# Vertical vacuum drying oven with its own pump

**Who and why**
- Laboratories and small pharmacies dry powders and heat-sensitive goods at low pressure, away from air.
- They want one wheeled unit, pump included, with the load in sight.

**Volume:** 600 a year.

**Batch**
- Chamber of at least 45 litres.
- Two levels, each for a tray of 360 × 280 mm, 100 mm high, 8 kg loaded.
- Shelves at 40 to 180 °C, steady within ±2 °C; 180 °C reached within 3 hours.
- 200 Pa or lower within 20 minutes, then held with the pump stopped.
- Clear view of at least 300 × 250 mm.

**Use**
- Latching by one hand, 50 N at most; the handle stands 100 N.
- Door opens at least 110°; shelves come out without tools.
- If the heating control sticks on, heating must still stop by itself.

**Size and mass**
- Rolls straight through an 850 mm doorway.
- At most 1350 mm high, and 660 mm deep over handle and rear fittings, cord aside.
- At most 160 kg with pump.

**Stability (IEC 61010-1)**
- Stays upright at 10° of tilt, also in use.
- Stands a 250 N push at the top.

**Connections**
- 220 V, 50 Hz, GB 1002 socket, 16 A.
- Exhaust line: ISO 2861 KF16 flange.
- Room air or dry gas: ISO 228 G1/8 thread.

**Surroundings**
- Indoors, 5 to 30 °C, level floor.
- No flammable, explosive or corrosive loads.

**Making**
- We are a laboratory equipment maker with sheet metal, welding, machining, finishing and electrical assembly. Outside suppliers cast, forge, mould, extrude, press, cut glass, make ceramics and circuit boards, and sell standard components.

# The design

## What the vacuum and the load ask

Full vacuum puts 0.101 MPa on every wall. On a door seal about 443 × 373 mm that is 0.443 × 0.373 × 101 kPa = 17 kN. No hand latch should carry it.

Two 360 × 280 trays set the chamber: 415 wide, 370 deep, 345 high, or 53 litres. The shelves stand 145 apart. The temperature probe under the upper shelf leaves 131 mm above the lower one.

## Main choices

| Question | Chosen | Alternative | Why it loses |
|-|-|-|-|
| Pump | in a cabinet under the oven | beside it | 710 + 190 mm for the pump's base = 900, over the 850 doorway |
| Chamber wall | 3.42 mm with two channel hoops | plain sheet | about 400 MPa unribbed; 7 mm would be needed for the ribbed wall's stress, doubling its mass |
| Door seal | pane floating on springs | pane fixed in the door | 17 kN would drag hinges and latch inward as the gasket sinks |
| Sealing glass | 15 mm | 10 mm | 53 MPa, over the 40 MPa I allow for toughened glass |
| Heaters | four in series, 55 V each | four in parallel, 220 V | after one fails, three could heat away from the wall sensor |
| Castors | 50 mm, on rails that reach ahead of the cabinet | 75 mm, under its floor | 146 N at the top would tip the oven with both doors open |

## A chamber that stays square

The hoops leave 150 mm of free wall. As a strip fixed at both ends it sees 0.101 × 150² ÷ (2 × 3.42²) = 97 MPa. Two ribs stiffen the back. The hoops stand 20 mm high, and the heaters lie between them.

The chamber is TIG-welded 304, which stands heat and vapour and can be polished. Its feet rest on laminate pads that slow the heat to the floor.

## A door the atmosphere shuts

The 475 × 405 × 15 pane hangs on four studs. Four springs, compressed 12 mm at about 3.2 N/mm, press it on a silicone lip with about 150 N, enough to start the seal. Vacuum then draws it up to 3.5 mm into the gasket. It can lift 3 mm to release over-pressure. The glass stress is 0.376 × 0.101 × 373² ÷ 15² = 23 MPa.

The load runs from glass through gasket to the chamber's rim. The latch holds only its share of the springs: allowing 170 N for their tolerance, 170 × 254 ÷ 509 = 85 N. A hook with a 6.5 mm ramp draws the door in. With friction of 0.2, there and in the handle's bush, that takes about 2 N·m, or 22 N on the grip at 90 mm.

A separate 5 mm pane guards the 336 × 280 window. The door turns 130° on pins in bronze bushes, and two stop pins end the swing.

## Heat on four sides

Each heater is 5.1 m of nichrome ribbon on mica, 375 W. Together they draw 1500 W at 6.8 A. Walls and back weigh about 19 kg, so 19 × 500 × 180 K = 1.7 MJ, about 19 minutes of full power. Radiation to the shelves is the slow part. A 3 mm aluminium spreader under each heater evens out the wall.

One Pt100 stands 8 mm below the upper shelf. A second, on the floor heater, holds the walls to 265 °C. An independent cut-out opens at 300 °C. The floor heater carries both wall sensors, and in series no other heater can run without it.

Rigid fibre board lags the chamber: 40 mm thick, and 30 on the right. A partition keeps the electrics in a cool bay on the left, behind the control column.

## Pump, valve and air

A 2 l/s rotary vane pump would take 53 ÷ 2 × ln(101 000 ÷ 200) = 165 s with no losses. A hand valve, 9.5 mm at its narrowest, shuts the chamber off, so the pump can stop. The gauge has its own pipe and reads with the valve shut. A needle vent admits air through a filter, or dry gas through the same G1/8 port. An extract fan runs with the pump.

## Shelves that come out

A shelf drawn 200 mm keeps 117 mm on its rails, with its load 44 mm ahead of them. For 100 N the guides above its rims hold down 100 × 44 ÷ 117 = 38 N. Two pins stop it; lifted over the stops, it comes out.

## A base that reaches out

Castors under the cabinet's floor would let the oven tip at 8.5° with both doors open and both loaded shelves drawn. So two folded rails, 44 × 30 mm, are welded under the floor and carry the front castors ahead of the doors. The lower door swings 4 mm above them. The castors screw into weld nuts with thread locker. Shared evenly by three of them, the loaded oven puts 162 ÷ 3 = 54 kg on each, of the 60 kg it is rated for.

With its wheels turned inward, the oven stands on lines 9 mm ahead of the door faces, 493 mm behind them and 664 mm from the left side. I estimate its centre of mass at these places:

| Tipping | Centre of mass | Distance to the line |
|-|-|-|
| forward, both doors open | 219 mm behind the door faces | 219 + 9 = 228 mm |
| backward, doors shut | 266 mm behind them | 493 - 266 = 227 mm |
| to the right, doors fully open | 434 mm from the left side | 664 - 434 = 230 mm |

To the left there is more. The least push that tips it is 227 × 146 × 9.81 ÷ 1210 = 269 N. At the planned 132 kg it would be only 243 N; to stand 250 N the oven must weigh at least 250 × 1210 ÷ (227 × 9.81) = 136 kg. With both loaded shelves drawn the centre lies 200 mm behind the door faces and 710 mm high, so it tips at (200 + 9) ÷ 710 = tan 16.4°. A front wheel then puts up to 900 N on its rail, 75 mm ahead of the floor: 900 × 75 ÷ 990 mm³ = 68 MPa. But 900 N is 92 kg, over the castor's rating: its maker must allow this short load, or a stronger castor must go in.

## Pieces at 600 a year

This volume suits laser-cut, folded sheet. Tools are kept for shapes that need them.

| Family | Material | Process and what it asks |
|-|-|-|
| Housing, cabinet, door | DC01, 1.2 to 2.7 mm | laser, fold, weld, powder; open corners for the punch |
| Backs | DC01 | turret punched, louvres formed in the sheet |
| Base rails, hinge leaves, stops, brackets | S235, S355 | laser, fold or turn |
| Chamber, ribs, rails, pipes | 304 | laser, fold, bend, TIG; polished inside |
| Spreaders, shelves | aluminium 1050, 5052 | laser; shelves folded |
| Post blocks, stud bushes | steatite | pressed and fired; simple straight shapes |
| Heater insulation | mica | die-cut or laser-cut |
| Valve, vent, couplings, studs | aluminium, brass, 303 | turned, milled |
| Gasket, glass pads, keys | silicone | moulded |
| Handle, valve knob, controller housing | phenolic, ABS | moulded; handle and knob round metal inserts |
| Lagging | ceramic fibre board | sawn, routed |

Bought: pump, trap, hoses, castors, fan, lock, gauge, toughened panes, ribbon, probes, cut-out, relay, switch, terminals, seals and fasteners.

## Order of assembly

1. Weld and coat cabinet and housing; fit the castors.
2. Weld the chamber, polish and leak test it bare; fit heaters and lagging.
3. Slide it into the housing from behind, along two runners, and bolt it down through its pads.
4. Push the control column's couplings onto the pipes; fit the bay's electrics.
5. Bolt the oven to the cabinet; fit pump and hoses.
6. Fit gasket and shelves, hang and square the doors, close the oven's back, wire up through the side, close the cabinet's back and the side, test.

## Check against the brief

- **Volume, trays, view:** met. 53 litres; shelves 408 × 320 inside their rims; 131 mm free height; window 336 × 280.
- **Shelf load:** met for the shelf; 100 N spread on the flat sheet alone gives 100 × 408 ÷ 8 ÷ 193 mm³ = 26 MPa, and 5052 yields at about 75 MPa at 200 °C. The rails are to be tested: with the shelf drawn, their front ends carry 100 + 38 = 138 N together.
- **Temperature:** to be tested, in rooms from 5 to 30 °C. I estimate 180 to 190 °C on the shelf after two hours at a 200 °C setting, perhaps later, since the probe also sees the walls; if it comes too late, the setting must go above 200 °C. Keeping within ±2 °C, from 40 °C up, isn't shown: only the upper shelf has a probe, so the lower one must be measured too.
- **200 Pa in 20 minutes, and holding:** to be tested; estimate 10 minutes.
- **Strength under vacuum:** to be tested hot. The wall's 97 MPa leaves little margin in 304 at 265 °C, and the hoops' corners need proving.
- **Latching:** about 22 N worked, to be tested.
- **Handle at 100 N:** to be tested. Its steel core sees 40 MPa, but at the unlatched end it puts 620 N on a stop welded to thin door sheet. Weld and sheet must be worked out before release, and backed with a plate if they are too weak.
- **Door and shelves:** met; 130°, no tools.
- **Stuck heating control:** cut-out fitted; its trip is to be tested.
- **Doorway:** met. The housing is 710 wide, about 790 with both brake pedals swung outward.
- **Height and depth:** met; 1210 mm, and 652 mm with the brake pedals raised and turned forward.
- **Mass:** met; 132 kg planned, and about 146 kg when the pieces are summed.
- **10° tilt:** met by estimate; about 16° with both doors open and both loaded shelves drawn. To be tested.
- **250 N push:** not shown yet. At the summed 146 kg it takes 269 N from the weakest side, under a tenth to spare on estimated centres of mass. Missed at the planned 132 kg, with 243 N; it takes at least 136 kg. To be weighed, and tested from every side, doors open and shut; if it falls short, the cabinet needs ballast, within the 160 kg. Move the oven by its cabinet, doors shut.
- **Connections:** met; GB 1002 plug, 9.5 A drawn, KF16 and G1/8.

design.py (build123d, millimetres) builds the pieces and their assembly, and ends with product, the parts list, where each made piece names the folder of its shop programs. Its other words: bodies: what moves as one, the first standing still; joins: how the copies of a body hold; joints: a tree, each at 0 in the pose drawn; holds_by: the pair that keeps a setting, or hand, or load; stops: copies that meet at the end of a range; loops: pins that close a linkage; springs: their two ends; order: each copy with the way it comes from, and how far; show: about six seconds of the product at work; along: threaded on before the wire is fixed; beside: lies by the product; carries: the load of its use; yearly: how many are made in a year; spec: the ratings, loads, sizes and flows of such a product; drives: what moves each axis; tools: tool points with their payload; harnesses: wires and cables with their ends, holds and runs, cut to length. Part 1 of 6:

FILE: design.py
"""Vertical vacuum drying oven, 53 litres, 1500 W, on a castered cabinet that houses its pump."""
import math

from build123d import *


# x runs from the left side, y from the door faces, z from the floor.
# ---------------------------------------------------------------- sheet and plate
T_CASE, T_CABINET, T_BEAM, T_CHANNEL, T_RIB, T_PLATE, T_WALL, T_HEAVY, T_CAM = 1.21, 1.52, 1.9, 2.66, 3.04, 3.04, 3.42, 4.76, 7.94
CORNER_GAP, PUNCH_ROOM = 0.25, 70
CLEAR = {3: 3.4, 4: 4.5, 5: 5.5, 6: 6.6, 8: 9, 12: 13}
CLINCH_HOLE = {4: 5.4, 6: 8.7}
STANDOFF_HOLE, STUD_FLANGE = 7.1, 0.8
WASHER, CONTACT_WASHER = 1.6, 1.2  # thicknesses
WELD_NUTS = {8: (14, 6.5, 0.9), 12: (19, 10, 1.4)}  # DIN 929: across flats, height, height of the centring collar
WELD_NUT_HOLE = {8: 10.5, 12: 14.8}  # takes the collar
WAVE_GAP = 0.7  # the latch's wave washer, 0.25 thick and 1.2 high when free, presses with about 60 N
PANEL_PLAY = 0.3  # of a threaded nose in its hole
DOWEL_FIT = 0.02  # dowel holes are reamed this much under size
RUNNING_FIT = 0.06  # comes off the shaft
DRILL_POINT = 0.6  # rise of a 118 degree point for each mm of radius

# ---------------------------------------------------------------- main sizes
WIDTH, DEPTH, HEIGHT = 710, 510, 1110
CASTOR_HEIGHT = 100  # of castor and base rail together
CABINET_HEIGHT = 584
CABINET_FRONT = 24
OVEN_FRONT = 87
MIDDLE = WIDTH / 2
REAR = CABINET_FRONT + DEPTH - T_CASE
DECK = CASTOR_HEIGHT + CABINET_HEIGHT
TOP = CASTOR_HEIGHT + HEIGHT
OVEN_HEIGHT = TOP - DECK
CABINET_DEPTH, CABINET_Y, CABINET_Z = REAR - CABINET_FRONT, (REAR + CABINET_FRONT) / 2, (CASTOR_HEIGHT + DECK) / 2
OVEN_DEPTH, OVEN_Y = REAR - OVEN_FRONT, (REAR + OVEN_FRONT) / 2
DOOR_WIDTH, DOOR_HEIGHT, DOOR_DEPTH = 556, 500, 46
AXIS_X, AXIS_Z = WIDTH - DOOR_WIDTH / 2, (DECK + TOP) / 2

# ---------------------------------------------------------------- cabinet
FRONT_LIP, REAR_LIP = 25, 15
LIP_SCREW = 8.5  # from the outer face to the screws in a lip
CHANNEL_WIDTH, CHANNEL_HEIGHT, CHANNEL_LENGTH = 60, 25, 700
BACK_INSET, BACK_SCREW_INSET, COVER_HOLE, EXHAUST_HOLE = 2, 60, 5, 20.5
LOUVRE_LENGTH, LOUVRE_WIDTH, LOUVRE_HEIGHT, LOUVRE_PITCH, LOUVRE_ROWS = 80, 12, 7, 22, 4
CABINET_LOUVRES = [(x, -220 + k * LOUVRE_ROWS * LOUVRE_PITCH) for x in (-210, -70, 70, 210) for k in range(3)]  # the lowest of each bank, from the middle of the back; 200 cm2 of inlet
OVEN_LOUVRES = [(x, z) for x in (-275, 0, 275) for z in (-150, 140)]
FAN_IN_BACK, FAN_SIZE, FAN_DEPTH, FAN_HOLE, FAN_SCREW, FAN_HUB, FAN_FLANGE = (165, 148), 120, 38, 114, 52.5, 50, 4  # the extract fan, above the pump's oil case
GUARD_WIRE, GUARD_RINGS = 1.6, range(15, 58, 7)  # radii
CHANNEL_YS = (66, 487)
CASTOR_INSET, CASTOR_YS = 27, (-28, 512)  # far enough out for an oven of 136 kg or more to stand 250 N at the top with the wheels turned inward and the doors open
BASE_WIDTH, BASE_HEIGHT, BASE_FRONT, BASE_REAR, BASE_STEP = 44, 30, -53, 532, 4  # the step lets the cabinet's door swing over the rails
BASE_Y, CASTOR_TOP = (BASE_FRONT + BASE_REAR) / 2, CASTOR_HEIGHT - BASE_HEIGHT
CASTOR_TURNS = (-10, -26, -20, -35)  # front left, front right, rear left, rear right
WHEEL_DIAMETER, WHEEL_WIDTH, CASTOR_TRAIL, FORK_WIDTH, FORK_GAP = 50, 20, 19, 31, 26
PEDAL_PIVOT, PEDAL_WIDTH, PEDAL_LIFT = (-31.7, 52.7), 32, 32
LOWER_DOOR_HEIGHT, LOWER_DOOR_DEPTH = 582, 21
LOWER_DOOR_LIP = 14
LOWER_DOOR_Z = CASTOR_HEIGHT + LOWER_DOOR_HEIGHT / 2
KNUCKLE_DIAMETER, KNUCKLE_LENGTH, KNUCKLE_BORE = 12.7, 25, 6.2
LOWER_PIVOT_Y = T_CABINET + KNUCKLE_DIAMETER / 2
LOWER_PIVOT_X = WIDTH - LOWER_PIVOT_Y
LEAF_ZS, LEAF_X, LEAF_WIDTH, LEAF_NOSE, LEAF_TAIL = (170, 590), 693, 15, 11.6, 120  # top faces of the concealed hinge leaves
LOWER_DOOR_SWING = 115
STAY_Z, STAY_WIDTH, STAY_PIN, STAY_PLAY, STAY_FLATS, STAY_HEAD = 133, 24, 10, 0.4, 15.88, 6
STAY_BRACKET_LENGTH, STAY_BRACKET_LEG, STAY_STAND = 200, 25, 15.5
STAY_PIVOT = Vector(540, T_CABINET + STAY_STAND, STAY_Z)  # on the door
STAY_GUIDE = Vector(360, CHANNEL_YS[0] - CHANNEL_WIDTH / 2 + T_CHANNEL + STAY_STAND, STAY_Z)  # on the front castor channel
LOWER_PIVOT = Vector(LOWER_PIVOT_X, LOWER_PIVOT_Y, LOWER_DOOR_Z)
STAY_SHUT, STAY_OPEN = (STAY_GUIDE - LOWER_PIVOT - (STAY_PIVOT - LOWER_PIVOT).rotate(Axis.Z, swing) for swing in (0, LOWER_DOOR_SWING))
HINGE_PIN, HINGE_PIN_LENGTH, PIN_HEAD, PIN_GROOVE, PIN_GROOVE_END = 6, 34, 9, -30, -30.8
STIFFENER_WIDTH, STIFFENER_LENGTH, STIFFENER_HEIGHT, STIFFENER_FOOT = 50, 540, 15, 14
LOCK_X, LOCK_Z, KEY_EYE, KEY_LOOP, FOB_LENGTH = 75, 388, 25, 5, 52
LOCK_BARREL, LOCK_END, LOCK_SQUARE, TONGUE_Z, TONGUE_THREAD = 22, -25, 8, -CABINET_FRONT - T_CABINET, (-30, -20.5)
TONGUE_REACH, TONGUE_HEEL, TONGUE_WIDTH = 61, 12, 25
TONGUE_BEVEL, TONGUE_CREST, TONGUE_RISE = 18, 5, 3  # the lead-in on the flank that meets the cabinet's lip: length, y of its crest, rise
BUMPER_X, BUMPER_ZS, BUMPER_DIAMETER, BUMPER_HEIGHT = 9, (190, 590), 16, 3.5  # soft domes; squeezed by 0.5, and by 0.3 more of powder, the two press the lock's tongue onto the lip with about 25 N

# ---------------------------------------------------------------- oven housing
SIDE_LENGTH, SIDE_HEIGHT, SIDE_Y, SIDE_Z, SIDE_GAP = 418, 480, 308, 951, 1
SIDE_SCREW_Y, SIDE_SCREW_Z = 195, 229
COVER_DIAMETER, COVER_Y, COVER_Z, COVER_SCREW = 63, 358, 808, 21
RESET_HOLE, PROBE_HOLE = 24, 26
STRIP_WIDTH, STRIP_MARGIN = 36, 10  # of the side strip; from its screws to its lower edge
BACKING_WIDTH, HINGE_POST_LENGTH, HINGE_POST_RISE, KEEPER_PLATE_LENGTH = 40, 505, 5.5, 300
FRONT_FLANGE = 18
FLOOR_FLANGE = 48
PARTITION_X, PARTITION_END = 153, 526
JOIN_XS = (110, 675)  # bolts between oven and cabinet
HOSE_HOLE, CABLE_HOLE, GLAND_HOLE, GROMMET_BORE = 34, 20, 16.3, 15
PUMP_CABLE_AT = (60, 465)  # x, y
LEADS_AT, LEADS_SLOT, LEADS_BORE = (300, 770), 12, 10  # y, z where the heater leads pass the partition; their slot to its rear edge; their way through the packing
SENSORS_AT, SENSOR_HOLE, SENSOR_BORE = (217, 760), 28, 22  # y, z where the wall probe and the cut-out's capillary pass it
GLAND_AT, FUSE_AT, BACK_BOND_AT, AIR_PORT_AT = (60, 740), (110, 740), (85, 715), (43, 970)  # x, z; the vent's hose falls to its port, so that condensate runs out
*INLETS_IN_BACK, STUD_IN_BACK, AIR_PORT_IN_BACK = [(MIDDLE - x, z - AXIS_Z) for x, z in (GLAND_AT, FUSE_AT, BACK_BOND_AT, AIR_PORT_AT)]
EARTH_AT, BOND_AT, BOND_HOLE_AT, CABINET_BOND_AT = (40, 430), (110, 440), (110, 490), (160, 490)  # x, y of the earth studs in the deck

# ---------------------------------------------------------------- chamber
CHAMBER_WIDTH, CHAMBER_DEPTH, CHAMBER_HEIGHT, CHAMBER_RADIUS = 415, 370, 345, 15
MOUTH_Y, RIM_WIDTH = 77, 18
WALL_X, WALL_Z = CHAMBER_WIDTH / 2 + T_WALL, CHAMBER_HEIGHT / 2 + T_WALL
CHAMBER_END = MOUTH_Y + CHAMBER_DEPTH
SHELL_LENGTH = CHAMBER_DEPTH - T_HEAVY
SHELL_Y = CHAMBER_END - SHELL_LENGTH / 2
RIB_WIDTH, RIB_HEIGHT, HOOP_YS, BACK_RIB_X = 30, 20, (175, 355), 70
BACK_RIBS = [(-BACK_RIB_X, 0), (BACK_RIB_X, 0)]
FOOT_X, FOOT_WIDTH, FOOT_HEIGHT, FOOT_LENGTH, FOOT_BOLT = 175, 40, 64, 34, 20
PAD_DIAMETER, PAD_HEIGHT, PAD_CHAMFER, SOCKET_HOLE = 25, 16, 1.5, 24
RUNNER_WIDTH, RUNNER_LENGTH, RUNNER_FOOT, RUNNER_Y = 46, 358, 14, 350
RUNNER_HEIGHT, PAD_PLAY = PAD_HEIGHT - 1, 0.5  # 1.2 over the floor's rear lip; at home the feet stand on the pads alone
BEAM_YS = [y + RIB_WIDTH / 2 + FOOT_BOLT for y in HOOP_YS]
FEET = [(AXIS_X + side * FOOT_X, y) for y in BEAM_YS for side in (-1, 1)]
JOINS = [(x, y) for y in BEAM_YS for x in JOIN_XS]
MAIN_TUBE, MAIN_WALL, SMALL_TUBE, SMALL_WALL, TUBE_BEND, TUBE_CHAMFER = 12.7, 1.2, 6.35, 0.9, 32, 0.6
WOOL, WOOL_RIGHT, WOOL_FRONT = 40, 30, 104
WOOL_END = CHAMBER_END + T_WALL + RIB_HEIGHT
WOOL_X, WOOL_Z = WALL_X + RIB_HEIGHT, WALL_Z + RIB_HEIGHT
FOOT_WINDOW, FOOT_WINDOWS = (FOOT_WIDTH + 8, FOOT_LENGTH + 8, 8), [(x - AXIS_X, y - FOOT_BOLT + FOOT_LENGTH / 2 - WOOL_FRONT) for x, y in FEET]
BAND_YS, BAND_WIDTH, BAND_THICKNESS = (140, 345), 12, 0.5
GASKET_FACE, GASKET_LIP, GASKET_WALL, GASKET_GRIP = 8, 10.2, 2.2, 8
MOUTH_MARGIN, GASKET_COLLAR, GASKET_FLANGE, GASKET_SQUEEZE = RIM_WIDTH + 1, 4, 4.5, 0.3  # the front's cut-out round the mouth; how far the gasket reaches into it, over it and presses on it
SHELF_ZS, SHELF_FRONT, SHELF_WIDTH, SHELF_RIM, SHELF_LIP = (824, 969), 125, 412, 16, 13
RAIL_FRONT, RAIL_LENGTH, RAIL_LEDGE, RAIL_LEG = 130, 288, 16, 24
RAIL_EAR, GUIDE_LEG, GUIDE_PLAY = 10, 12, 3  # the play over the shelf's rim lets its pins be lifted over the rails' ears
SHELF_TRAVEL, SHELF_PIN, SHELF_PIN_LENGTH, SHELF_Y = 200, 5, 4, (SHELF_FRONT + CHAMBER_END) / 2
SHELF_PINS = [(side * ((CHAMBER_WIDTH - RAIL_EAR) / 2 - RAIL_LEDGE), RAIL_FRONT + RAIL_EAR + SHELF_PIN / 2 + SHELF_TRAVEL - SHELF_Y) for side in (-1, 1)]
PORT_Y, PORT_PLAY, PROBE_BOSS, PROBE_HEAD, PROBE_DIAMETER, PROBE_LENGTH = 432, 0.1, 64, 22, 4, 200
PROBE_GAP = 8  # under the upper shelf; 1 degree of tilt in the boss takes 2.4 of it, the welded rails 1 and the loaded shelf 0.3
PROBE_Z = SHELF_ZS[1] - T_BEAM - PROBE_GAP - PROBE_DIAMETER / 2

# ---------------------------------------------------------------- heaters: 5.1 m of nichrome ribbon on each card is 8.1 ohms hot, 375 W at 55 V; the four lie in series
HEATER_LENGTH, HEATER_WIDTH, HEATER_RIM, HEATER_Y = 280, 130, 10, sum(HOOP_YS) / 2
HEATER_STUDS, HEATER_STUD_FLANGE, MICA = (85, 30), 7.5, 0.5
STUD_BUSH, STUD_BUSH_BORE, STUD_BUSH_LENGTH = 10, 6.4, 5
MICA_HOLE, SPREADER_HOLE = STUD_BUSH + 0.5, STUD_BUSH + 1  # the aluminium grows more than the wall
RIBBON_WIDTH, RIBBON_THICKNESS, RIBBON_PITCH, RIBBON_NOTCH, WINDING_LENGTH, WINDING_WIDTH = 2.8, 0.25, 6, 3.2, 230, 114
STUD_BERTH = 15  # where the ribbon slants past a stud it keeps 4.6 from the mica's hole, and 4.1 with card and mica off centre
LANES = [y for y in range(-WINDING_WIDTH // 2, WINDING_WIDTH // 2 + 1, RIBBON_PITCH) if abs(abs(y) - HEATER_STUDS[1]) >= STUD_BERTH]
CARD_TOOTH, TAB_WIDTH, TAB_LENGTH, TAB_THICKNESS, TAB_GAP = 3, 16, 54, 0.76, 10
POST_X, POST_Y, POST_FLANGE, POST_WASHER = WINDING_LENGTH / 2 + CARD_TOOTH + TAB_WIDTH / 2, 12, 5.5, 0.5
POSTS = [(POST_X, -POST_Y), (POST_X, POST_Y)]
POST_BLOCK_WIDTH, POST_BLOCK_LENGTH, POST_BLOCK_HEIGHT, POST_NUT = 20, 44, 2.5, 2
POST_SPIGOT, POST_BARRIER, POST_BARRIER_HEIGHT = 14, 4, 12  # the barrier stands 2 higher than the posts
POST_COVER = (80, 70, 5)
POST_LENGTH, HEATER_STUD_LENGTH = 12, 16
CARD_Z = MICA + RIBBON_THICKNESS
HEATER_THICKNESS = CARD_Z + TAB_THICKNESS + MICA
SPREADER_LONG, SPREADER_SHORT, SPREADER_WIDTH = 380, 280, 142  # aluminium between heater and wall, from hoop to hoop
# Two pockets on the floor heater's plate reach out through the lagging, so that the cut-out's phial and the wall probe go in from the bay and lie over the winding.
POCKET_MOUTH, POCKET_LENGTH, POCKET_WALL, BULB_POCKET, PROBE_POCKET = AXIS_X - WOOL_X - WOOL, 300, 1.2, 9.525, 6.35
POCKET_SEAT = AXIS_Z - WALL_Z - T_PLATE - HEATER_THICKNESS - T_CABINET
BULB_POCKET_AT, PROBE_POCKET_AT = (222, POCKET_SEAT - BULB_POCKET / 2), (211, POCKET_SEAT - PROBE_POCKET / 2)  # y, z
PHIAL_DIAMETER, PHIAL_LENGTH, CAPILLARY, CAPILLARY_BEND, CAPILLARY_X, CAPILLARY_OFFSET = 6, 60, 1.5, 10, 75, 12
WALL_PROBE_DIAMETER, WALL_PROBE_LENGTH, WALL_PROBE_STAND, WALL_PROBE_POT = 3, 300, 20, 20

# ---------------------------------------------------------------- oven door, from the middle of its face
WINDOW_WIDTH, WINDOW_HEIGHT, WINDOW_RADIUS = 336, 280, 16
DOOR_LIP, LINER_INSET, LATCH_NOTCH = 15, 2.5, 29
LINER_SCREWS = [(side * (DOOR_WIDTH / 2 - LIP_SCREW), z) for side in (-1, 1) for z in (-160, -40, 160)] + [(0, side * (DOOR_HEIGHT / 2 - LIP_SCREW)) for side in (-1, 1)]
PANE_WIDTH, PANE_HEIGHT, PANE_THICKNESS, EDGING = 360, 304, 5, 1.5
REVEAL_SETBACK, REVEAL_FLANGE, EDGING_SQUEEZE = 4, 12, 0.3
REVEAL_DEPTH = DOOR_DEPTH - T_CASE - T_CABINET - PANE_THICKNESS - 2 * EDGING + EDGING_SQUEEZE
GLASS_WIDTH, GLASS_HEIGHT, GLASS_THICKNESS, GLASS_Y = 475, 405, 15, 53
GLASS_X = AXIS_X + 5  # toward the hinges, so that the closing glass meets the gasket's lip with its face, 13 inside its edge
GLASS_FLOAT, GLASS_DRAW = 3, 3.5  # the glass lifts to let over-pressure out, and full vacuum draws it 3.5 into the gasket
MOUNT_X, MOUNT_Z = 170, 216
DOOR_RAIL_Y, DOOR_RAIL_WIDTH, DOOR_RAIL_LENGTH, DOOR_RAIL_FOOT = 20, 28, 510, 12
CLIP_Y, CLIP_WIDTH, CLIP_LUG, CLIP_DEPTH, CLIP_LAP = DOOR_DEPTH + GLASS_FLOAT, 30, 12, 23, 6
STUD_COLLAR = 3
STUD_END = CLIP_Y + CLIP_LUG + GLASS_DRAW
SPRING_WIRE, SPRING_DIAMETER, SPRING_COILS, SPRING_FREE = 1.4, 13, 7, 38
SPRING_FITTED = CLIP_Y - DOOR_RAIL_Y - STUD_COLLAR
STUD_DIAMETER, STUD_FLATS, STUD_SHOULDER, CLIP_BORE = 8, 14.29, STUD_END - DOOR_RAIL_Y, 9
PIVOT_X, PIVOT_Y = 686, 23
PIVOT_PIN, PIVOT_PIN_LENGTH, BUSH_BORE, BUSH_DIAMETER, BUSH_FIT, BUSH_FLANGE = 9.8, 16, 10, 13, 0.04, 1.5  # pressed in, the bush closes to 9.97
PIVOT_PLATE_LENGTH, PIVOT_PLATE_WIDTH, PIVOT_PLATE_AT, BUSH_COLLAR = 70, 37, (-16, -1), 18
HINGE_WIDTH, HINGE_NOSE, HINGE_LEG, HINGE_BEND, HINGE_BOLT_X, HINGE_BOLT_Z = 44, 12, 48, 7, 11, 30
HINGE_Z, END_FLOAT = DOOR_HEIGHT / 2 + BUSH_FLANGE, 1  # the door stands on the lower bracket and clears the upper one
DOOR_SWING, STOP_RADIUS = 130, 18
STOP_ANGLE = math.radians(-DOOR_SWING) - math.asin(PIVOT_PIN / 2 / STOP_RADIUS)
STOP_X, STOP_Y = STOP_RADIUS * math.cos(STOP_ANGLE), STOP_RADIUS * math.sin(STOP_ANGLE)
HANDLE_X, HANDLE_Z, HANDLE_LENGTH, HANDLE_STAND, HANDLE_HEAD, HANDLE_SEAT = 177, 968, 116, 38, 18, 2
GRIP_SECTIONS = [(HANDLE_HEAD + 1, 27.5, 16), (-27, 30, 15), (-72, 28.5, 13), (-HANDLE_LENGTH - 1, 24.5, 11)]  # along the grip: place, width, thickness
NECK_SECTIONS = [(HANDLE_SEAT, 33, 14), (11, 29.5, 16), (19, 26.5, 21), (28, 23, 31)]  # up the neck: height, width, how far its throat runs out under the grip
LATCH_IN_DOOR = (HANDLE_X - AXIS_X, HANDLE_Z - AXIS_Z)
SPINDLE_DIAMETER, SPINDLE_SQUARE, LATCH_BUSH, LATCH_COLLAR = 12, 9, 20, 28
SPINDLE_GROOVE = (10, 18, 21)  # diameter, from, to; the handle is moulded into it
CORE_Z, CORE_LENGTH, CORE_HEEL, CORE_WIDTH, CORE_KEYS = 28, 70, 10, 18, (40, 60)
CAM_Y, CAM_RADIUS, CAM_HUB, CAM_RISE = 60, 26, 14, 6.5
CAM_OUTSIDE, CAM_MOUTH, CAM_THROAT = CAM_RADIUS + 12, 20, CAM_RADIUS + 4.5
KEEPER_FLATS, KEEPER_HEAD, KEEPER_NECK, KEEPER_NECK_LENGTH = 15.88, 6.5, 8, 12
CAM_STOP_WIDTH, CAM_STOP_LENGTH = 20, 64.5
CAM_STOP = (LIP_SCREW - DOOR_WIDTH / 2, LATCH_IN_DOOR[1] + CAM_HUB + CAM_STOP_WIDTH / 2)
LABEL_WIDTH, LABEL_HEIGHT, LABEL_THICKNESS, LABEL_X, LABEL_ZS = 66, 39.5, 0.2, 191, (1171, 1131, 1091)

# ---------------------------------------------------------------- control column
PANEL_WIDTH, PANEL_HEIGHT, PANEL_X, PANEL_Y, PANEL_Z = 144, 520, 76, 70, 949
PANEL_SCREW_X, PANEL_SCREW_Z = 61.5, 250
BAY_WINDOW, BAY_WINDOW_Z = (106, 410, 6), 920  # in the oven's front, behind the panel
GAUGE_X, GAUGE_Z, GAUGE_FLANGE, GAUGE_CASE, GAUGE_DEPTH = 85, 1067, 75, 60, 30
GAUGE_CLAMP_WIDTH, GAUGE_CLAMP_SPAN, GAUGE_CLAMP_Z = 26, GAUGE_CASE + 12, -GAUGE_DEPTH - 1 - T_CABINET
VENT_X, VENT_Z, VENT_PITCH = 43, 1033, 1
VENT_KNOB, VENT_KNOB_BACK, VENT_KNOB_FACE, VENT_DISH = 24, 1.5, 16, 12
VALVE_X, VALVE_Z, KNOB_DIAMETER, KNOB_HEIGHT, KNOB_GRIP = 95, 800, 61, 26, 14
SWITCH_Z, SWITCH_WIDTH, SWITCH_HEIGHT = 739, 30, 22
BALL_DEPTH, BALL_DIAMETER, VALVE_BORE, VALVE_BLOCK, VALVE_END = 48, 22, 10, 41.28, 82
BALL_PORT, BALL_TOP, BALL_SLOT, BALL_SLOT_FLOOR = 9.5, 10.3, 3.2, 8
SEAT_DIAMETER, SEAT_NEAR, SEAT_FAR, STEM_DIAMETER, VALVE_STOP = 25, 7.5, 12, 8, 15.5
SEAT_FLOAT, SEAT_REBATE, SEAT_RING = 0.15, 1, 21  # an O-ring behind each seat presses it onto the ball
STEM_COLLAR, COLLAR_BORE, STEM_LEAD_IN, STEM_END, STEM_SQUARE, STEM_SHOULDER = 14 - BALL_DEPTH, 10.2, 8.7, 21, 6, 9.5
KNOB_WALL, KNOB_BUSH, KNOB_SCREW_Z = 2.5, 11.11, 16.5
TANG, TANG_ROOT, TANG_TIP = BALL_SLOT - 0.1, BALL_TOP + 1 - BALL_DEPTH, BALL_SLOT_FLOOR + 0.3 - BALL_DEPTH
OUTLET_RECESS, OUTLET_RECESS_DEPTH, STOP_PIN, STOP_PIN_FLOOR, STOP_RIB = 30, 1.15, 5, -9, 1.6
VENT_SEAT, VENT_SEAT_Z, VENT_INLET_Z, VENT_RECESS, VENT_SCREW_Z = 2.5, -35, -31.5, 18, 9.5
VENT_BORE, VENT_LEAD_IN, VENT_BORE_Z, VENT_SEAL_Z = 6, 1.4, -19, -26  # the O-ring runs in this bore, between thread and inlet
VENT_TURNS, VENT_STOP, VENT_STOP_Z, VENT_STOP_WASHER = 4, 3, -10.5, 0.5  # after four turns the needle's collar meets the tip of an M3 screw
NEEDLE_NECK, NEEDLE_COLLAR, NEEDLE_GROOVE, NEEDLE_STEM = 3.6, 6.7, 3.6, 4  # the groove squeezes a cord of 1.5 by a fifth
NEEDLE_COLLAR_Z = VENT_STOP_Z - VENT_STOP / 2 - VENT_TURNS * VENT_PITCH
VENT_SPIGOT, VENT_SPIGOT_END, VENT_FLAT, VENT_FLAT_LENGTH = 4.5, 13, 1.7, 6
VENT_PORT_DEPTH, VENT_HOSE, VENT_HOSE_BORE, ELBOW_DROP, ELBOW_REACH, AIR_PORT_HEAD = 5, 6, 4, 12, 20, 10
STEM_SEALS = (-27, -21)
COUPLING_DEPTH, SEAL_ROOM, FERRULE_LENGTH = 13, 6, 3.5  # O-ring quick couplings
SEAL_PLACE = (SEAL_ROOM + FERRULE_LENGTH) / 2
COUPLING_THREAD, COUPLING_FLATS = {MAIN_TUBE: 20, SMALL_TUBE: 14}, {MAIN_TUBE: 23.81, SMALL_TUBE: 17.46}
TUBE_BORE, SEAL_BORE = {MAIN_TUBE: 13, SMALL_TUBE: 6.6}, {MAIN_TUBE: 15.8, SMALL_TUBE: 9.5}
FITTING_FLATS, OUTLET_FLATS, UNION_BORE = 19.05, 31.75, 5
VENT_END, UNION_START, UNION_LENGTH = 55, 41, 34  # behind the panel face
VALVE_Y = PANEL_Y + BALL_DEPTH
PIPES = [(VALVE_Z, MAIN_TUBE), (VENT_Z, SMALL_TUBE), (GAUGE_Z, SMALL_TUBE)]
PIPE_SLOT, PIPE_SLOTS = (2 * (WOOL_END - PORT_Y) + 18, 18, 8), [(WOOL_END - WOOL_FRONT, z - AXIS_Z) for z in (VALVE_Z, PROBE_Z, VENT_Z, GAUGE_Z)]  # in the left lagging
PARTITION_PLAY, SLOT_COVER_PLAY = 5.5, 1.5  # of a pipe in the partition's slot and in its cover's
SLOT_COVER_FRONT, SLOT_COVER_ZS, SLOT_COVER_ARM = 418, (757, 1085), (313, 792)  # y, z of the tip of the arm that covers the leads' slot
SLOT_COVER_SCREWS = [(323, 785), (405, 785), (490, 830), (490, 1050)]  # y, z
LEADS_IN_WOOL = (LEADS_AT[0] - WOOL_FRONT, LEADS_AT[1] - AXIS_Z)
POCKET_NOTCH, POCKETS_IN_WOOL = (24, 32, 8), (SENSORS_AT[0] - WOOL_FRONT, -WOOL_Z)
BEZEL, BEZEL_HEIGHT, BEZEL_CUTOUT, BEZEL_WALL = 96, 5, 92, 2  # IEC 61554 quarter DIN
FASCIA, FASCIA_THICKNESS = 88, 0.5
SCREEN_WIDTH, SCREEN_HEIGHT, SCREEN_Z = 79, 56, 8.5
KEY_XS, KEY_Z, KEY_WIDTH, KEY_HEIGHT = (-30, 0, 15, 30), -30.5, 12, 11
BOARD, BOARD_THICKNESS, BOARD_CORNER, BOARD_HOLE, BOARD_HOLE_AT = 86, 1.6, 2, 3.2, 39
DISPLAY_BOARD_Z, FRONT_SPACER, REAR_SPACER, PUSH_SWITCH = -3, 11, 20, 5
KEY_PLAY, KEY_TRAVEL, PLUNGER, PUSH_SWITCH_BODY = 0.4, 0.25, 3.5, 3.5  # a key's skirt has play to the bezel and, when pressed, to the board
CASE_GASKET, CASE_GASKET_FITTED, CASE_GASKET_WIDTH = 3, 2, 4
LINK_Y, LINK_PINS, PIN_PITCH, SOCKET_HEIGHT = 38.5, 10, 2.54, 8.5  # the header between the boards
MAINS_PLUG, PROBE_PLUG, WALL_PLUG, RELAY_PLUG = (-30, -18), (32, 20), (-32, 20), (32, 0)  # on the controller's back, as seen from the front
BUZZER_AT, SOUND_HOLE, SKIRT_DEPTH, SKIRT_GAP = ((KEY_XS[0] + KEY_XS[1]) / 2, KEY_Z), 1.6, 6, 12
POWER_BOARD_Z = DISPLAY_BOARD_Z - BOARD_THICKNESS - FRONT_SPACER
CASE_FLOOR = POWER_BOARD_Z - BOARD_THICKNESS - REAR_SPACER
CASE_WIDTH, CASE_DEPTH, PLUG_WINDOW, VENT_SLOT, VENT_SLOT_PITCH, VENT_SLOTS = BEZEL + 1, -T_CASE - CASE_GASKET_FITTED - CASE_FLOOR, (18, 15, 1), (30, 3, 1), 8, 9

# ---------------------------------------------------------------- electrics in the bay
GEAR_LENGTH, GEAR_HEIGHT, GEAR_STAND, GEAR_Y, GEAR_Z = 160, 180, 14, 290, 920
GEAR_SCREW_Y, GEAR_SCREW_Z, GEAR_FOOT = 90, 70, 18
GEAR_X = PARTITION_X - T_CASE - GEAR_STAND
DIN_Z, DIN_LENGTH, DIN_SCREW = -45, 110, 45
TERMINAL_PITCH, TERMINAL_HEIGHT, TERMINAL_ENTRIES, BRIDGE_SHAFT = 5.2, 37, (-27, -15, 15, 27), 12
RAIL_ROW = ["End stop-1", "Earth terminal-1", "Live terminal-1", "Neutral terminal-1", "Neutral terminal-2",
            "Live terminal-2", "Earth terminal-2", "End stop-2"]  # from the rear: the supply, then the heaters
RAIL_START = -4.5 * TERMINAL_PITCH
RELAY_POLE_X, RELAY_POLE_Y, RELAY_POLE_Z = 14, 22, 20
SWITCH_TABS, SWITCH_TAB_END, FUSE_TAB, FUSE_TAB_END, CUTOUT_TAB, CUTOUT_TAB_END = [(x, y) for x in (0, -10) for y in (5.5, -5.5)], -30, 4, -47, 12, -41
CHAMBER_BOND_AT, SIDE_BOND_AT, PANEL_BOND_AT = (327, 799), (200, 930), (70, 860)  # y, z on the left wall and the side panel; x, z on the control panel
LUG, LOCK_WASHER = 0.8, 0.6  # thicknesses
TIE_HEIGHT, TRUNK_Z, SIGNAL_Z = 4.5, 745, 1025
PARTITION_TIES = {"rear": (400, TRUNK_Z), "riser": (345, 782), "middle": (290, TRUNK_Z), "front": (190, TRUNK_Z), "panel": (170, 890),
                  "sensor": (176, 835), "probe": (380, SIGNAL_Z), "relay": (240, SIGNAL_Z), "signals": (180, SIGNAL_Z)}  # y, z; the riser's lies on the slot cover
DECK_TIES = {"deck": 195, "pump": 300}  # x, under the deck
BACK_TIE = (350, 540)  # x, z, inside the cabinet's back
PLUG_AT, PLUG_WIDTH, PLUG_LENGTH, PLUG_THICKNESS = (400, 690), 42, 62, 24  # where the cord enters the plug, on the floor
SINK_Z, SINK_WIDTH, SINK_LENGTH, SINK_HEIGHT, SINK_SCREW, RELAY_SCREW, RELAY_THREAD = 45, 50, 80, 36, 34, 23.8, 9
SINK_FOOT, SINK_WEB, SINK_TABLE, FIN_THICKNESS, FIN_ZS = 3, 8, 5, 2, (8.5, 16, 23.5)
CUTOUT_X, CUTOUT_FOOT, CUTOUT_STUD_X, CUTOUT_STUD_Y = 22, 32, 20, 15
CUTOUT_DEPTH, CUTOUT_HEIGHT, CUTOUT_NOSE, CUTOUT_BRACKET_WIDTH = 32, 44, 10, 48

# ---------------------------------------------------------------- pump and its lines
PUMP_X, PUMP_Y, PUMP_FOOT_X, PUMP_FOOT_Y = MIDDLE, 360, 115, 82  # the pump stands well back, to balance the open doors
PUMP_RAIL_WIDTH, PUMP_RAIL_HEIGHT, PUMP_RAIL_FOOT, PUMP_MOUNT_HEIGHT = 40, 20, 14, 20
TRAY_WIDTH, TRAY_LENGTH, TRAY_HEIGHT, TRAY_X = 174, 354, 20, 115  # holds 1.1 litres, twice the pump's oil
PUMP_RAIL_Z = CASTOR_HEIGHT + T_CABINET + PUMP_RAIL_HEIGHT
PUMP_Z = PUMP_RAIL_Z + PUMP_MOUNT_HEIGHT
PUMP_AXIS, INLET_X, INLET_Z, EXHAUST_X, EXHAUST_Z = 95, -45, 235, -150, 250  # from the middle of the pump's base
PUMP_BOX = (105, PUMP_AXIS + 90)  # x, z of the motor's terminal box
PUMP_GLAND, FAN_GLAND = ((PUMP_BOX[0] + side * 20, 52, PUMP_BOX[1]) for side in (1, -1))
KF16, KF25 = (30, 17.2, 20), (40, 26.2, 28)  # ISO 2861: flange, recess, neck
KF_WEB, KF_RIM, KF_SLOPE = 3.9, 3, math.tan(math.radians(15))
HOSE_BORE, HOSE_DIAMETER, EXHAUST_HOSE, BARB_LENGTH, CLIP_SETBACK = 15, 28, 22, 30, 9
CAP_HEX, ADAPTER_NECK, EXHAUST_STAND = 7, 20, 20
HOSE_TOP = VALVE_Z - VALVE_BLOCK / 2 - CAP_HEX
TRAP_DIAMETER, TRAP_FLOOR, TRAP_HEIGHT, TRAP_PORT, TRAP_PORT_Z = 90, 22, 132, 70, 70  # from the face of its lower flange
HOSE_FOOT, HOSE_BEND = PUMP_Z + INLET_Z + KF_WEB + TRAP_PORT_Z, 110
HOSE_RUN = (PUMP_X + INLET_X - VALVE_X, PUMP_Y - VALVE_Y)
HOSE_TURN = math.degrees(math.atan2(HOSE_RUN[1], HOSE_RUN[0]))
EXHAUST_FROM, EXHAUST_TO = PUMP_Y + 36, REAR + T_CASE - 14
EXHAUST_IN_BACK = (MIDDLE - PUMP_X - EXHAUST_X, PUMP_Z + EXHAUST_Z - CABINET_Z)

# ---------------------------------------------------------------- threads of turned pieces: diameter, pitch, z of the inner and of the free end
STUD_FOOT_THREAD, STUD_NUT_THREAD = (6, 1, 0, -8), (6, 1, STUD_SHOULDER, STUD_SHOULDER + 11)
KEEPER_THREAD, KEEPER_HEAD_THREAD, STAY_THREAD = (12, 1.75, -KEEPER_NECK_LENGTH - 3, -41), (6, 1, 0, KEEPER_HEAD), (6, 1, 0, -11)
SPINDLE_THREAD, LATCH_BUSH_THREAD = (8, 1.25, -CAM_Y - 7.5, -CAM_Y - 20), (LATCH_BUSH, 1, -1, -14)
PROBE_THREAD, GAUGE_THREAD = (8, 1, PROBE_BOSS - 12, PROBE_BOSS), (14, 1.5, -12.5, 0)
VENT_NOSE_THREAD, VENT_BODY_THREAD, NEEDLE_THREAD = (12, 1, -T_CASE, 5), (8, VENT_PITCH, -8, 5), (8, VENT_PITCH, -6, 6)
VALVE_NOSE_THREAD, OUTLET_THREAD = (16, 1, -T_CASE, 6), (26, 1, 1.2, VALVE_BLOCK / 2 - SEAT_FAR)
EXHAUST_THREAD = (20, 1, EXHAUST_STAND + 1, EXHAUST_STAND + 14)
ELBOW_THREAD, AIR_PORT_THREAD, FILTER_THREAD = (5, 0.8, 0, -4), (14, 1, 0, -18), (9.73, 0.907, AIR_PORT_HEAD, AIR_PORT_HEAD - 7)  # the last is ISO 228 G1/8

# Ways that a piece's z can face; x stays level.
FRONT, BACK, LEFT, RIGHT = (Rot(0, 0, turn) * Rot(90, 0, 0) for turn in (0, 180, -90, 90))
DOWN = Rot(0, 180, 0)
CUT = Mode.SUBTRACT


# ================================================================ features
def corners(x, y):
    return [(-x, -y), (x, -y), (-x, y), (x, y)]


def polar(radius, angle):
    return radius * math.cos(math.radians(angle)), radius * math.sin(math.radians(angle))


def block(x0, x1, y0, y1, z0, z1, mode=Mode.ADD):
    with Locations(((x0 + x1) / 2, (y0 + y1) / 2, (z0 + z1) / 2)):
        Box(abs(x1 - x0), abs(y1 - y0), abs(z1 - z0), mode=mode)


def boss(diameter, start, end, at=((0, 0),), plane=Plane.XY, mode=Mode.ADD):
    with BuildSketch(plane.offset(start)) as outline:
        with Locations(*at):
            Circle(diameter / 2)
    extrude(outline.sketch, end - start, dir=plane.z_dir, mode=mode)


def holes(diameter, start, end, at=((0, 0),), plane=Plane.XY):
    boss(diameter, start, end, at, plane, CUT)


def slab(width, height, radius, start, end, at=((0, 0),), plane=Plane.XY, mode=Mode.ADD):
    with BuildSketch(plane.offset(start)) as outline:
        with Locations(*at):
            RectangleRounded(width, height, radius) if radius else Rectangle(width, height)
    extrude(outline.sketch, end - start, dir=plane.z_dir, mode=mode)


def drafted(width, height, radius, start, end, draft=1, at=((0, 0),), mode=Mode.ADD):
    """A rounded block of a moulding, which narrows from start to end."""
    with BuildSketch(Plane.XY.offset(start)) as outline:
        with Locations(*at):
            RectangleRounded(width, height, radius)
    extrude(outline.sketch, end - start, taper=draft, mode=mode)


def round_off(piece, z, radius):
    fillet(piece.faces().filter_by(Plane.XY).filter_by_position(Axis.Z, z - 0.01, z + 0.01).edges(), radius)


def prism(points, start, end, plane=Plane.XY, mode=Mode.ADD, radius=0):
    with BuildSketch(plane.offset(start)) as outline:
        Polygon(*points, align=None)
        if radius:
            fillet(outline.vertices(), radius)
    extrude(outline.sketch, end - start, dir=plane.z_dir, mode=mode)


def bent_strip(points, bend, thickness, start, end, plane=Plane.XY):
    """A strip that is bent along the points, with rounded ends."""
    with BuildSketch(plane.offset(start)) as outline:
        with BuildLine():
            FilletPolyline(*points, radius=bend)
            offset(amount=thickness / 2)
        make_face()
    extrude(outline.sketch, end - start, dir=plane.z_dir)


def hexagon(flats, start, end, mode=Mode.ADD):
    with BuildSketch(Plane.XY.offset(start)) as outline:
        RegularPolygon(flats / 2, 6, major_radius=False)
    extrude(outline.sketch, end - start, mode=mode)


def turned(profile, plane=Plane.XY, mode=Mode.ADD):
    """A profile of (radius, height) points, revolved about the plane's z. A third number chamfers that corner."""
    with BuildSketch(Plane(plane.origin, plane.x_dir, -plane.y_dir)) as half:
        Polygon(*[point[:2] for point in profile], align=None)
        for r, z, size in (point for point in profile if len(point) == 3):
            chamfer(half.vertices().sort_by_distance((r, z, 0))[0], size)
    revolve(half.sketch, Axis(plane.origin, plane.z_dir), mode=mode)


def domed(radius, start, end, plane=Plane.XY):
    """A cap of a ball, such as a rivet's head."""
    ball = (radius ** 2 + (end - start) ** 2) / (2 * (end - start))
    with BuildSketch(Plane(plane.origin, plane.x_dir, -plane.y_dir)) as half:
        with BuildLine():
            Polyline((0, end), (0, start), (radius, start))
            RadiusArc((0, end), (radius, start), ball)
        make_face()
    revolve(half.sketch, Axis(plane.origin, plane.z_dir))


def turned_from_hexagon(flats, profile):
    turned(profile)
    hexagon(flats, min(point[1] for point in profile), max(point[1] for point in profile), Mode.INTERSECT)


def hexagon_land(flats, start, end):
    """Profile points over the corners of a hexagon, which are chamfered at 30 degrees."""
    face, clear = flats / 2 - 0.3, 0.58 * flats
    run = math.copysign((clear - face) * math.tan(math.radians(30)), end - start)
    return [(face, start), (clear, start + run), (clear, end - run), (face, end)]


def screwed(d, pitch, shoulder, tip):
    """Profile points of an outside thread, from its relief at the shoulder to its chamfered tip."""
    root, step = d / 2 - 0.7 * pitch, math.copysign(pitch, tip - shoulder)
    return [(root, shoulder), (root, shoulder + 1.1 * step), (d / 2, shoulder + 2 * step), (d / 2, tip - 0.7 * step), (root, tip)]


def tapped(d, pitch, floor, mouth):
    """Profile points of a blind inside thread, from its relief at the floor to its mouth."""
    relief = floor + math.copysign(2 * pitch, mouth - floor)
    return [(d / 2 + 0.15, floor), (d / 2 + 0.15, relief), (d / 2, relief), (d / 2, mouth, 0.2)]


def flange(start, end, out, up, height, t, radius=None, ears=(0, 0), mitres=(False, False)):
    """A square fold. start and end lie on its outside corner; the sheet arrives along out and leaves along up.
    ears lengthen the flat past the bend to close a corner; mitres cut it back at 45 degrees."""
    start, end, out, up = Vector(start), Vector(end), Vector(out), Vector(up)
    outer, along, length = (radius or t) + t, (end - start).normalized(), (end - start).length
    with BuildSketch(Plane(start + (up - out) * outer, out, up.cross(out))) as bend:
        Circle(outer)
        Circle(outer - t, mode=CUT)
        Rectangle(2 * outer, 2 * outer, align=Align.MIN, mode=Mode.INTERSECT)
    extrude(bend.sketch, length, dir=along)
    flat, face = height - outer, Plane(start + up * outer, along, along.cross(up))
    outline = [(-ears[0], 0), (length + ears[1], 0), (length + ears[1] - flat * mitres[1], flat), (flat * mitres[0] - ears[0], flat)]
    prism(outline, 0, -t * face.z_dir.dot(out), face)


def pan(width, height, t, folds, way=-1, radius=None, closed=False, lips=(0, 0, 0, 0), trims=((0, 0),) * 4):
    """A sheet with its outer face on z = 0, folded toward way at its left, right, lower and upper edge.
    lips are returns on the folds, the left and right one short to let the punch in; trims shorten a fold at its two ends."""
    outer = (radius or t) + t
    x0, x1, y0, y1 = (side * (size / 2 - outer * bool(fold)) for side, size, fold in zip((-1, 1, -1, 1), (width, width, height, height), folds))
    block(x0, x1, y0, y1, 0, way * t)
    sides = [(Vector(x, y0), Vector(x, y1), Vector(x, 0).normalized()) for x in (-width / 2, width / 2)]
    sides += [(Vector(x0, y), Vector(x1, y), Vector(0, y).normalized()) for y in (-height / 2, height / 2)]
    up = Vector(0, 0, way)
    for k, ((start, end, out), fold, lip, trim) in enumerate(zip(sides, folds, lips, trims)):
        along = (end - start).normalized()
        ear = closed * (outer if k < 2 else outer - t - CORNER_GAP)
        if fold:
            flange(start + along * trim[0], end - along * trim[1], out, up, fold - outer * bool(lip), t, radius, (ear, ear))
        if lip:
            short = PUNCH_ROOM * (k < 2)
            flange(start + up * fold + along * short, end + up * fold - along * short, up, -out, lip, t, radius)
            for side in (-1, 1) if short else ():  # beside a short lip the fold runs straight on to its full height
                block(start.X, start.X - out.X * t, side * (y1 + ear), side * (y1 - short + t), way * (fold - outer), way * fold)


def hood(depth, height, t, front_lip):
    """Top and both sides in one sheet, the top face on z = 0, with mitred lips turned in."""
    outer = 2 * t
    y0, y1 = -depth / 2 + outer * bool(front_lip), depth / 2 - outer
    block(-MIDDLE + outer, MIDDLE - outer, y0, y1, -t, 0)
    for side in (-1, 1):
        flange((side * MIDDLE, y0), (side * MIDDLE, y1), (side, 0, 0), (0, 0, -1), height, t)
    for way, lip in ((-1, front_lip), (1, REAR_LIP)):
        y, inset = way * depth / 2, outer + CORNER_GAP
        if lip:
            flange((inset - MIDDLE, y), (MIDDLE - inset, y), (0, way, 0), (0, 0, -1), lip, t, mitres=(True, True))
            for side in (-1, 1):
                flange((side * MIDDLE, y, -inset), (side * MIDDLE, y, -height), (0, way, 0), (-side, 0, 0), lip, t, mitres=(True, False))


def hat(width, length, height, foot, t):
    """A top-hat section along y, its crown on z = 0 and its feet below."""
    pan(width, length, t, (height - 2 * t, height - 2 * t, 0, 0))
    for side in (-1, 1):
        x = side * (width / 2 - t)
        flange((x, -length / 2, -height), (x, length / 2, -height), (0, 0, -1), (side, 0, 0), foot + t, t)


def louvres(banks, t):
    """Banks of punched hoods on a sheet from z = 0 to t, open downward."""
    half, edge, rise = LOUVRE_LENGTH / 2, LOUVRE_WIDTH / 2, LOUVRE_HEIGHT
    at = [(x, y + row * LOUVRE_PITCH) for x, y in banks for row in range(LOUVRE_ROWS)]
    with BuildPart(mode=Mode.PRIVATE) as form:
        prism([(-edge, 0), (edge, 0), (-edge, rise)], -half, half, Plane.YZ)
        prism([(-half, 0), (half, 0), (half - rise, rise), (rise - half, rise)], -edge, edge, Plane.XZ, Mode.INTERSECT)
    with Locations(*[(x, y, t) for x, y in at]):
        add(form.part)
    with Locations(*at):
        add(form.part, mode=CUT)


def barb(start, way):
    """Profile points of a hose tail with three ridges, from its root to its tip."""
    r = HOSE_BORE / 2
    ridges = [point for z in (15, 20, 25) for point in ((r, z - 0.7), (r + 0.6, z), (r + 0.6, z + 0.5))]
    return [(radius, start + way * z) for radius, z in [(r, 0), *ridges, (r - 0.7, BARB_LENGTH)]]


def coupling_thread(tube, mouth):
    return COUPLING_THREAD[tube], 1, mouth + 12, mouth


def coupling_end(tube, mouth, passage):
    """Profile points of a quick coupling that opens toward -z: its thread, a 20 degree lead-in, the room for ferrule and O-ring, and the tube's socket."""
    seal, socket, floor = SEAL_BORE[tube] / 2, TUBE_BORE[tube] / 2, mouth + COUPLING_DEPTH
    return [*screwed(*coupling_thread(tube, mouth)), (seal + 0.4, mouth), (seal, mouth + 1.1), (seal, mouth + SEAL_ROOM), (socket, mouth + SEAL_ROOM, 0.2),
            (socket, floor), (passage / 2, floor + (socket - passage / 2) * DRILL_POINT)]


# ================================================================ cabinet
def back_screws(height):
    """Screws of a back cover, from its middle: three down each side, one at the top, one at the foot."""
    edge = height / 2 - LIP_SCREW
    return [(side * (MIDDLE - LIP_SCREW), z) for side in (-1, 1) for z in (BACK_SCREW_INSET - height / 2, 0, height / 2 - BACK_SCREW_INSET)] + [(0, edge), (0, -edge)]


def deck_holes(middle_y, start, end, join_hole, foot_hole):
    """The holes that the oven's floor and the cabinet's top share."""
    for diameter, places in ((join_hole, JOINS), (foot_hole, FEET), (HOSE_HOLE, [(VALVE_X, VALVE_Y)]), (GLAND_HOLE, [PUMP_CABLE_AT]), (CABLE_HOLE, [BOND_HOLE_AT])):
        holes(diameter, start, end, [(x - MIDDLE, y - middle_y) for x, y in places])


def make_cabinet_shell():
    t, front = T_CABINET, -CABINET_DEPTH / 2
    with BuildPart() as shell:
        hood(CABINET_DEPTH, CABINET_HEIGHT, t, FRONT_LIP)
        deck_holes(CABINET_Y, -t, 0, CLEAR[8], SOCKET_HOLE)
        holes(5, -t, 0, [(CABINET_BOND_AT[0] - MIDDLE, CABINET_BOND_AT[1] - CABINET_Y)])
        holes(CLINCH_HOLE[4], front, front + t, [(x, z - CABINET_HEIGHT / 2) for x, z in back_screws(CABINET_HEIGHT)[:-1]], Plane.XZ)
        for z in LEAF_ZS:  # notches for the hinge leaves
            block(MIDDLE - FRONT_LIP, LEAF_X + LEAF_WIDTH / 2 + 0.2 - MIDDLE, front, front + t, z - DECK + 0.2, z - DECK - T_PLATE - 0.2, CUT)
    return shell.part


def make_base_rail():  # it carries two castors, the front one ahead of the cabinet
    with BuildPart() as rail:
        pan(BASE_WIDTH, BASE_REAR - BASE_FRONT, T_PLATE, (BASE_HEIGHT,) * 4, 1, closed=True)
        block(-BASE_WIDTH, BASE_WIDTH, BASE_FRONT - BASE_Y - 1, CABINET_FRONT + BASE_STEP - BASE_Y, BASE_HEIGHT - BASE_STEP, BASE_HEIGHT + 1, CUT)
        holes(WELD_NUT_HOLE[12], 0, T_PLATE, [(0, y - BASE_Y) for y in CASTOR_YS])
    return rail.part

def make_cabinet_floor():
    t = T_CABINET
    front, rear = (lip + CORNER_GAP - 3 * t for lip in (FRONT_LIP, REAR_LIP))
    with BuildPart() as floor:
        pan(WIDTH - 2 * t, CABINET_DEPTH, t, (FRONT_LIP, FRONT_LIP, FRONT_LIP, REAR_LIP), 1, trims=((0, 0), (0, 0), (front, front), (rear, rear)))
        holes(CLINCH_HOLE[4], -CABINET_DEPTH / 2, t - CABINET_DEPTH / 2, [(0, LIP_SCREW)], Plane.XZ)
    return floor.part


def make_castor_channel():
    with BuildPart() as channel:
        pan(CHANNEL_LENGTH, CHANNEL_WIDTH, T_CHANNEL, (0, 0, CHANNEL_HEIGHT, CHANNEL_HEIGHT), 1)
    return channel.part


def make_deck_beam():
    with BuildPart() as beam:
        pan(CHANNEL_LENGTH, CHANNEL_WIDTH, T_BEAM, (0, 0, CHANNEL_HEIGHT, CHANNEL_HEIGHT))
        holes(CLEAR[8], -T_BEAM, 0, [(x - MIDDLE, 0) for x in JOIN_XS])
        holes(SOCKET_HOLE, -T_BEAM, 0, [(x - MIDDLE, 0) for x, _ in FEET[:2]])
    return beam.part


def fan_screws():
    return [(FAN_IN_BACK[0] + x, FAN_IN_BACK[1] + z) for x, z in corners(FAN_SCREW, FAN_SCREW)]


def make_cabinet_back():
    with BuildPart() as back:
        slab(WIDTH - 2 * BACK_INSET, CABINET_HEIGHT - 2 * BACK_INSET, 0, 0, T_CASE)
        holes(COVER_HOLE, 0, T_CASE, back_screws(CABINET_HEIGHT) + fan_screws())
        holes(EXHAUST_HOLE, 0, T_CASE, [EXHAUST_IN_BACK])
        holes(FAN_HOLE, 0, T_CASE, [FAN_IN_BACK])
        louvres(CABINET_LOUVRES, T_CASE)
    return back.part


def make_fan_case():  # it blows toward z = 0
    with BuildPart() as case:
        boss(FAN_SIZE - 1, -FAN_DEPTH, 0)
        for z in (-FAN_DEPTH, -FAN_FLANGE):
            slab(FAN_SIZE, FAN_SIZE, 6, z, z + FAN_FLANGE)
        holes(FAN_HOLE, -FAN_DEPTH, 0)
        holes(CLEAR[4], -FAN_DEPTH, 0, corners(FAN_SCREW, FAN_SCREW))
        for turn in (45, 135):  # struts
            slab(FAN_HOLE + 1, 6, 0, -FAN_FLANGE, 0, plane=Plane.XY.rotated((0, 0, turn)))
        boss(FAN_HUB, -10, 0)  # stator and bearing tube
        boss(FAN_HUB - 8, -30, -10)
        holes(4.1, -30, -8)
    return case.part


def make_fan_impeller():
    with BuildPart() as impeller:
        for k in range(5):
            prism([(-14, -13), (12, -33), (14, -32), (-12, -12)], FAN_HUB / 4, FAN_HOLE / 2 - 4, Plane.YZ.rotated((0, 0, 72 * k)))
        boss(FAN_HUB, -35, -11)
        holes(FAN_HUB - 6, -30.1, -11)
        boss(4, -31, -9)
    return impeller.part


def make_fan_guard():
    eyes = corners(FAN_SCREW, FAN_SCREW)
    with BuildPart() as guard:
        for radius in reversed(GUARD_RINGS):
            boss(2 * radius + GUARD_WIRE, 0, GUARD_WIRE)
            holes(2 * radius - GUARD_WIRE, 0, GUARD_WIRE)
        for turn in (45, 135):
            slab(2 * math.hypot(*eyes[0]), GUARD_WIRE, 0, 0, GUARD_WIRE, plane=Plane.XY.rotated((0, 0, turn)))
        boss(CLEAR[4] + 3 * GUARD_WIRE, 0, GUARD_WIRE, eyes)
        holes(CLEAR[4], 0, GUARD_WIRE, eyes)
    return guard.part


def make_cabinet_door():
    depth, lip = LOWER_DOOR_DEPTH, LOWER_DOOR_LIP
    with BuildPart() as door:
        pan(WIDTH, LOWER_DOOR_HEIGHT, T_CABINET, (depth,) * 4, closed=True, lips=(lip, 0, lip, lip))
        for z in LEAF_ZS:  # the leaves swing through these slots
            block(MIDDLE - T_CABINET, MIDDLE, z - LOWER_DOOR_Z + 1, z - LOWER_DOOR_Z - T_PLATE - 1, -4, -depth, CUT)
        holes(LOCK_BARREL + PANEL_PLAY, -T_CABINET, 0, [(LOCK_X - MIDDLE, LOCK_Z - LOWER_DOOR_Z)])
    return door.part


def make_cabinet_door_stiffener():
    with BuildPart() as stiffener:
        hat(STIFFENER_WIDTH, STIFFENER_LENGTH, STIFFENER_HEIGHT, STIFFENER_FOOT, T_CASE)
    return stiffener.part
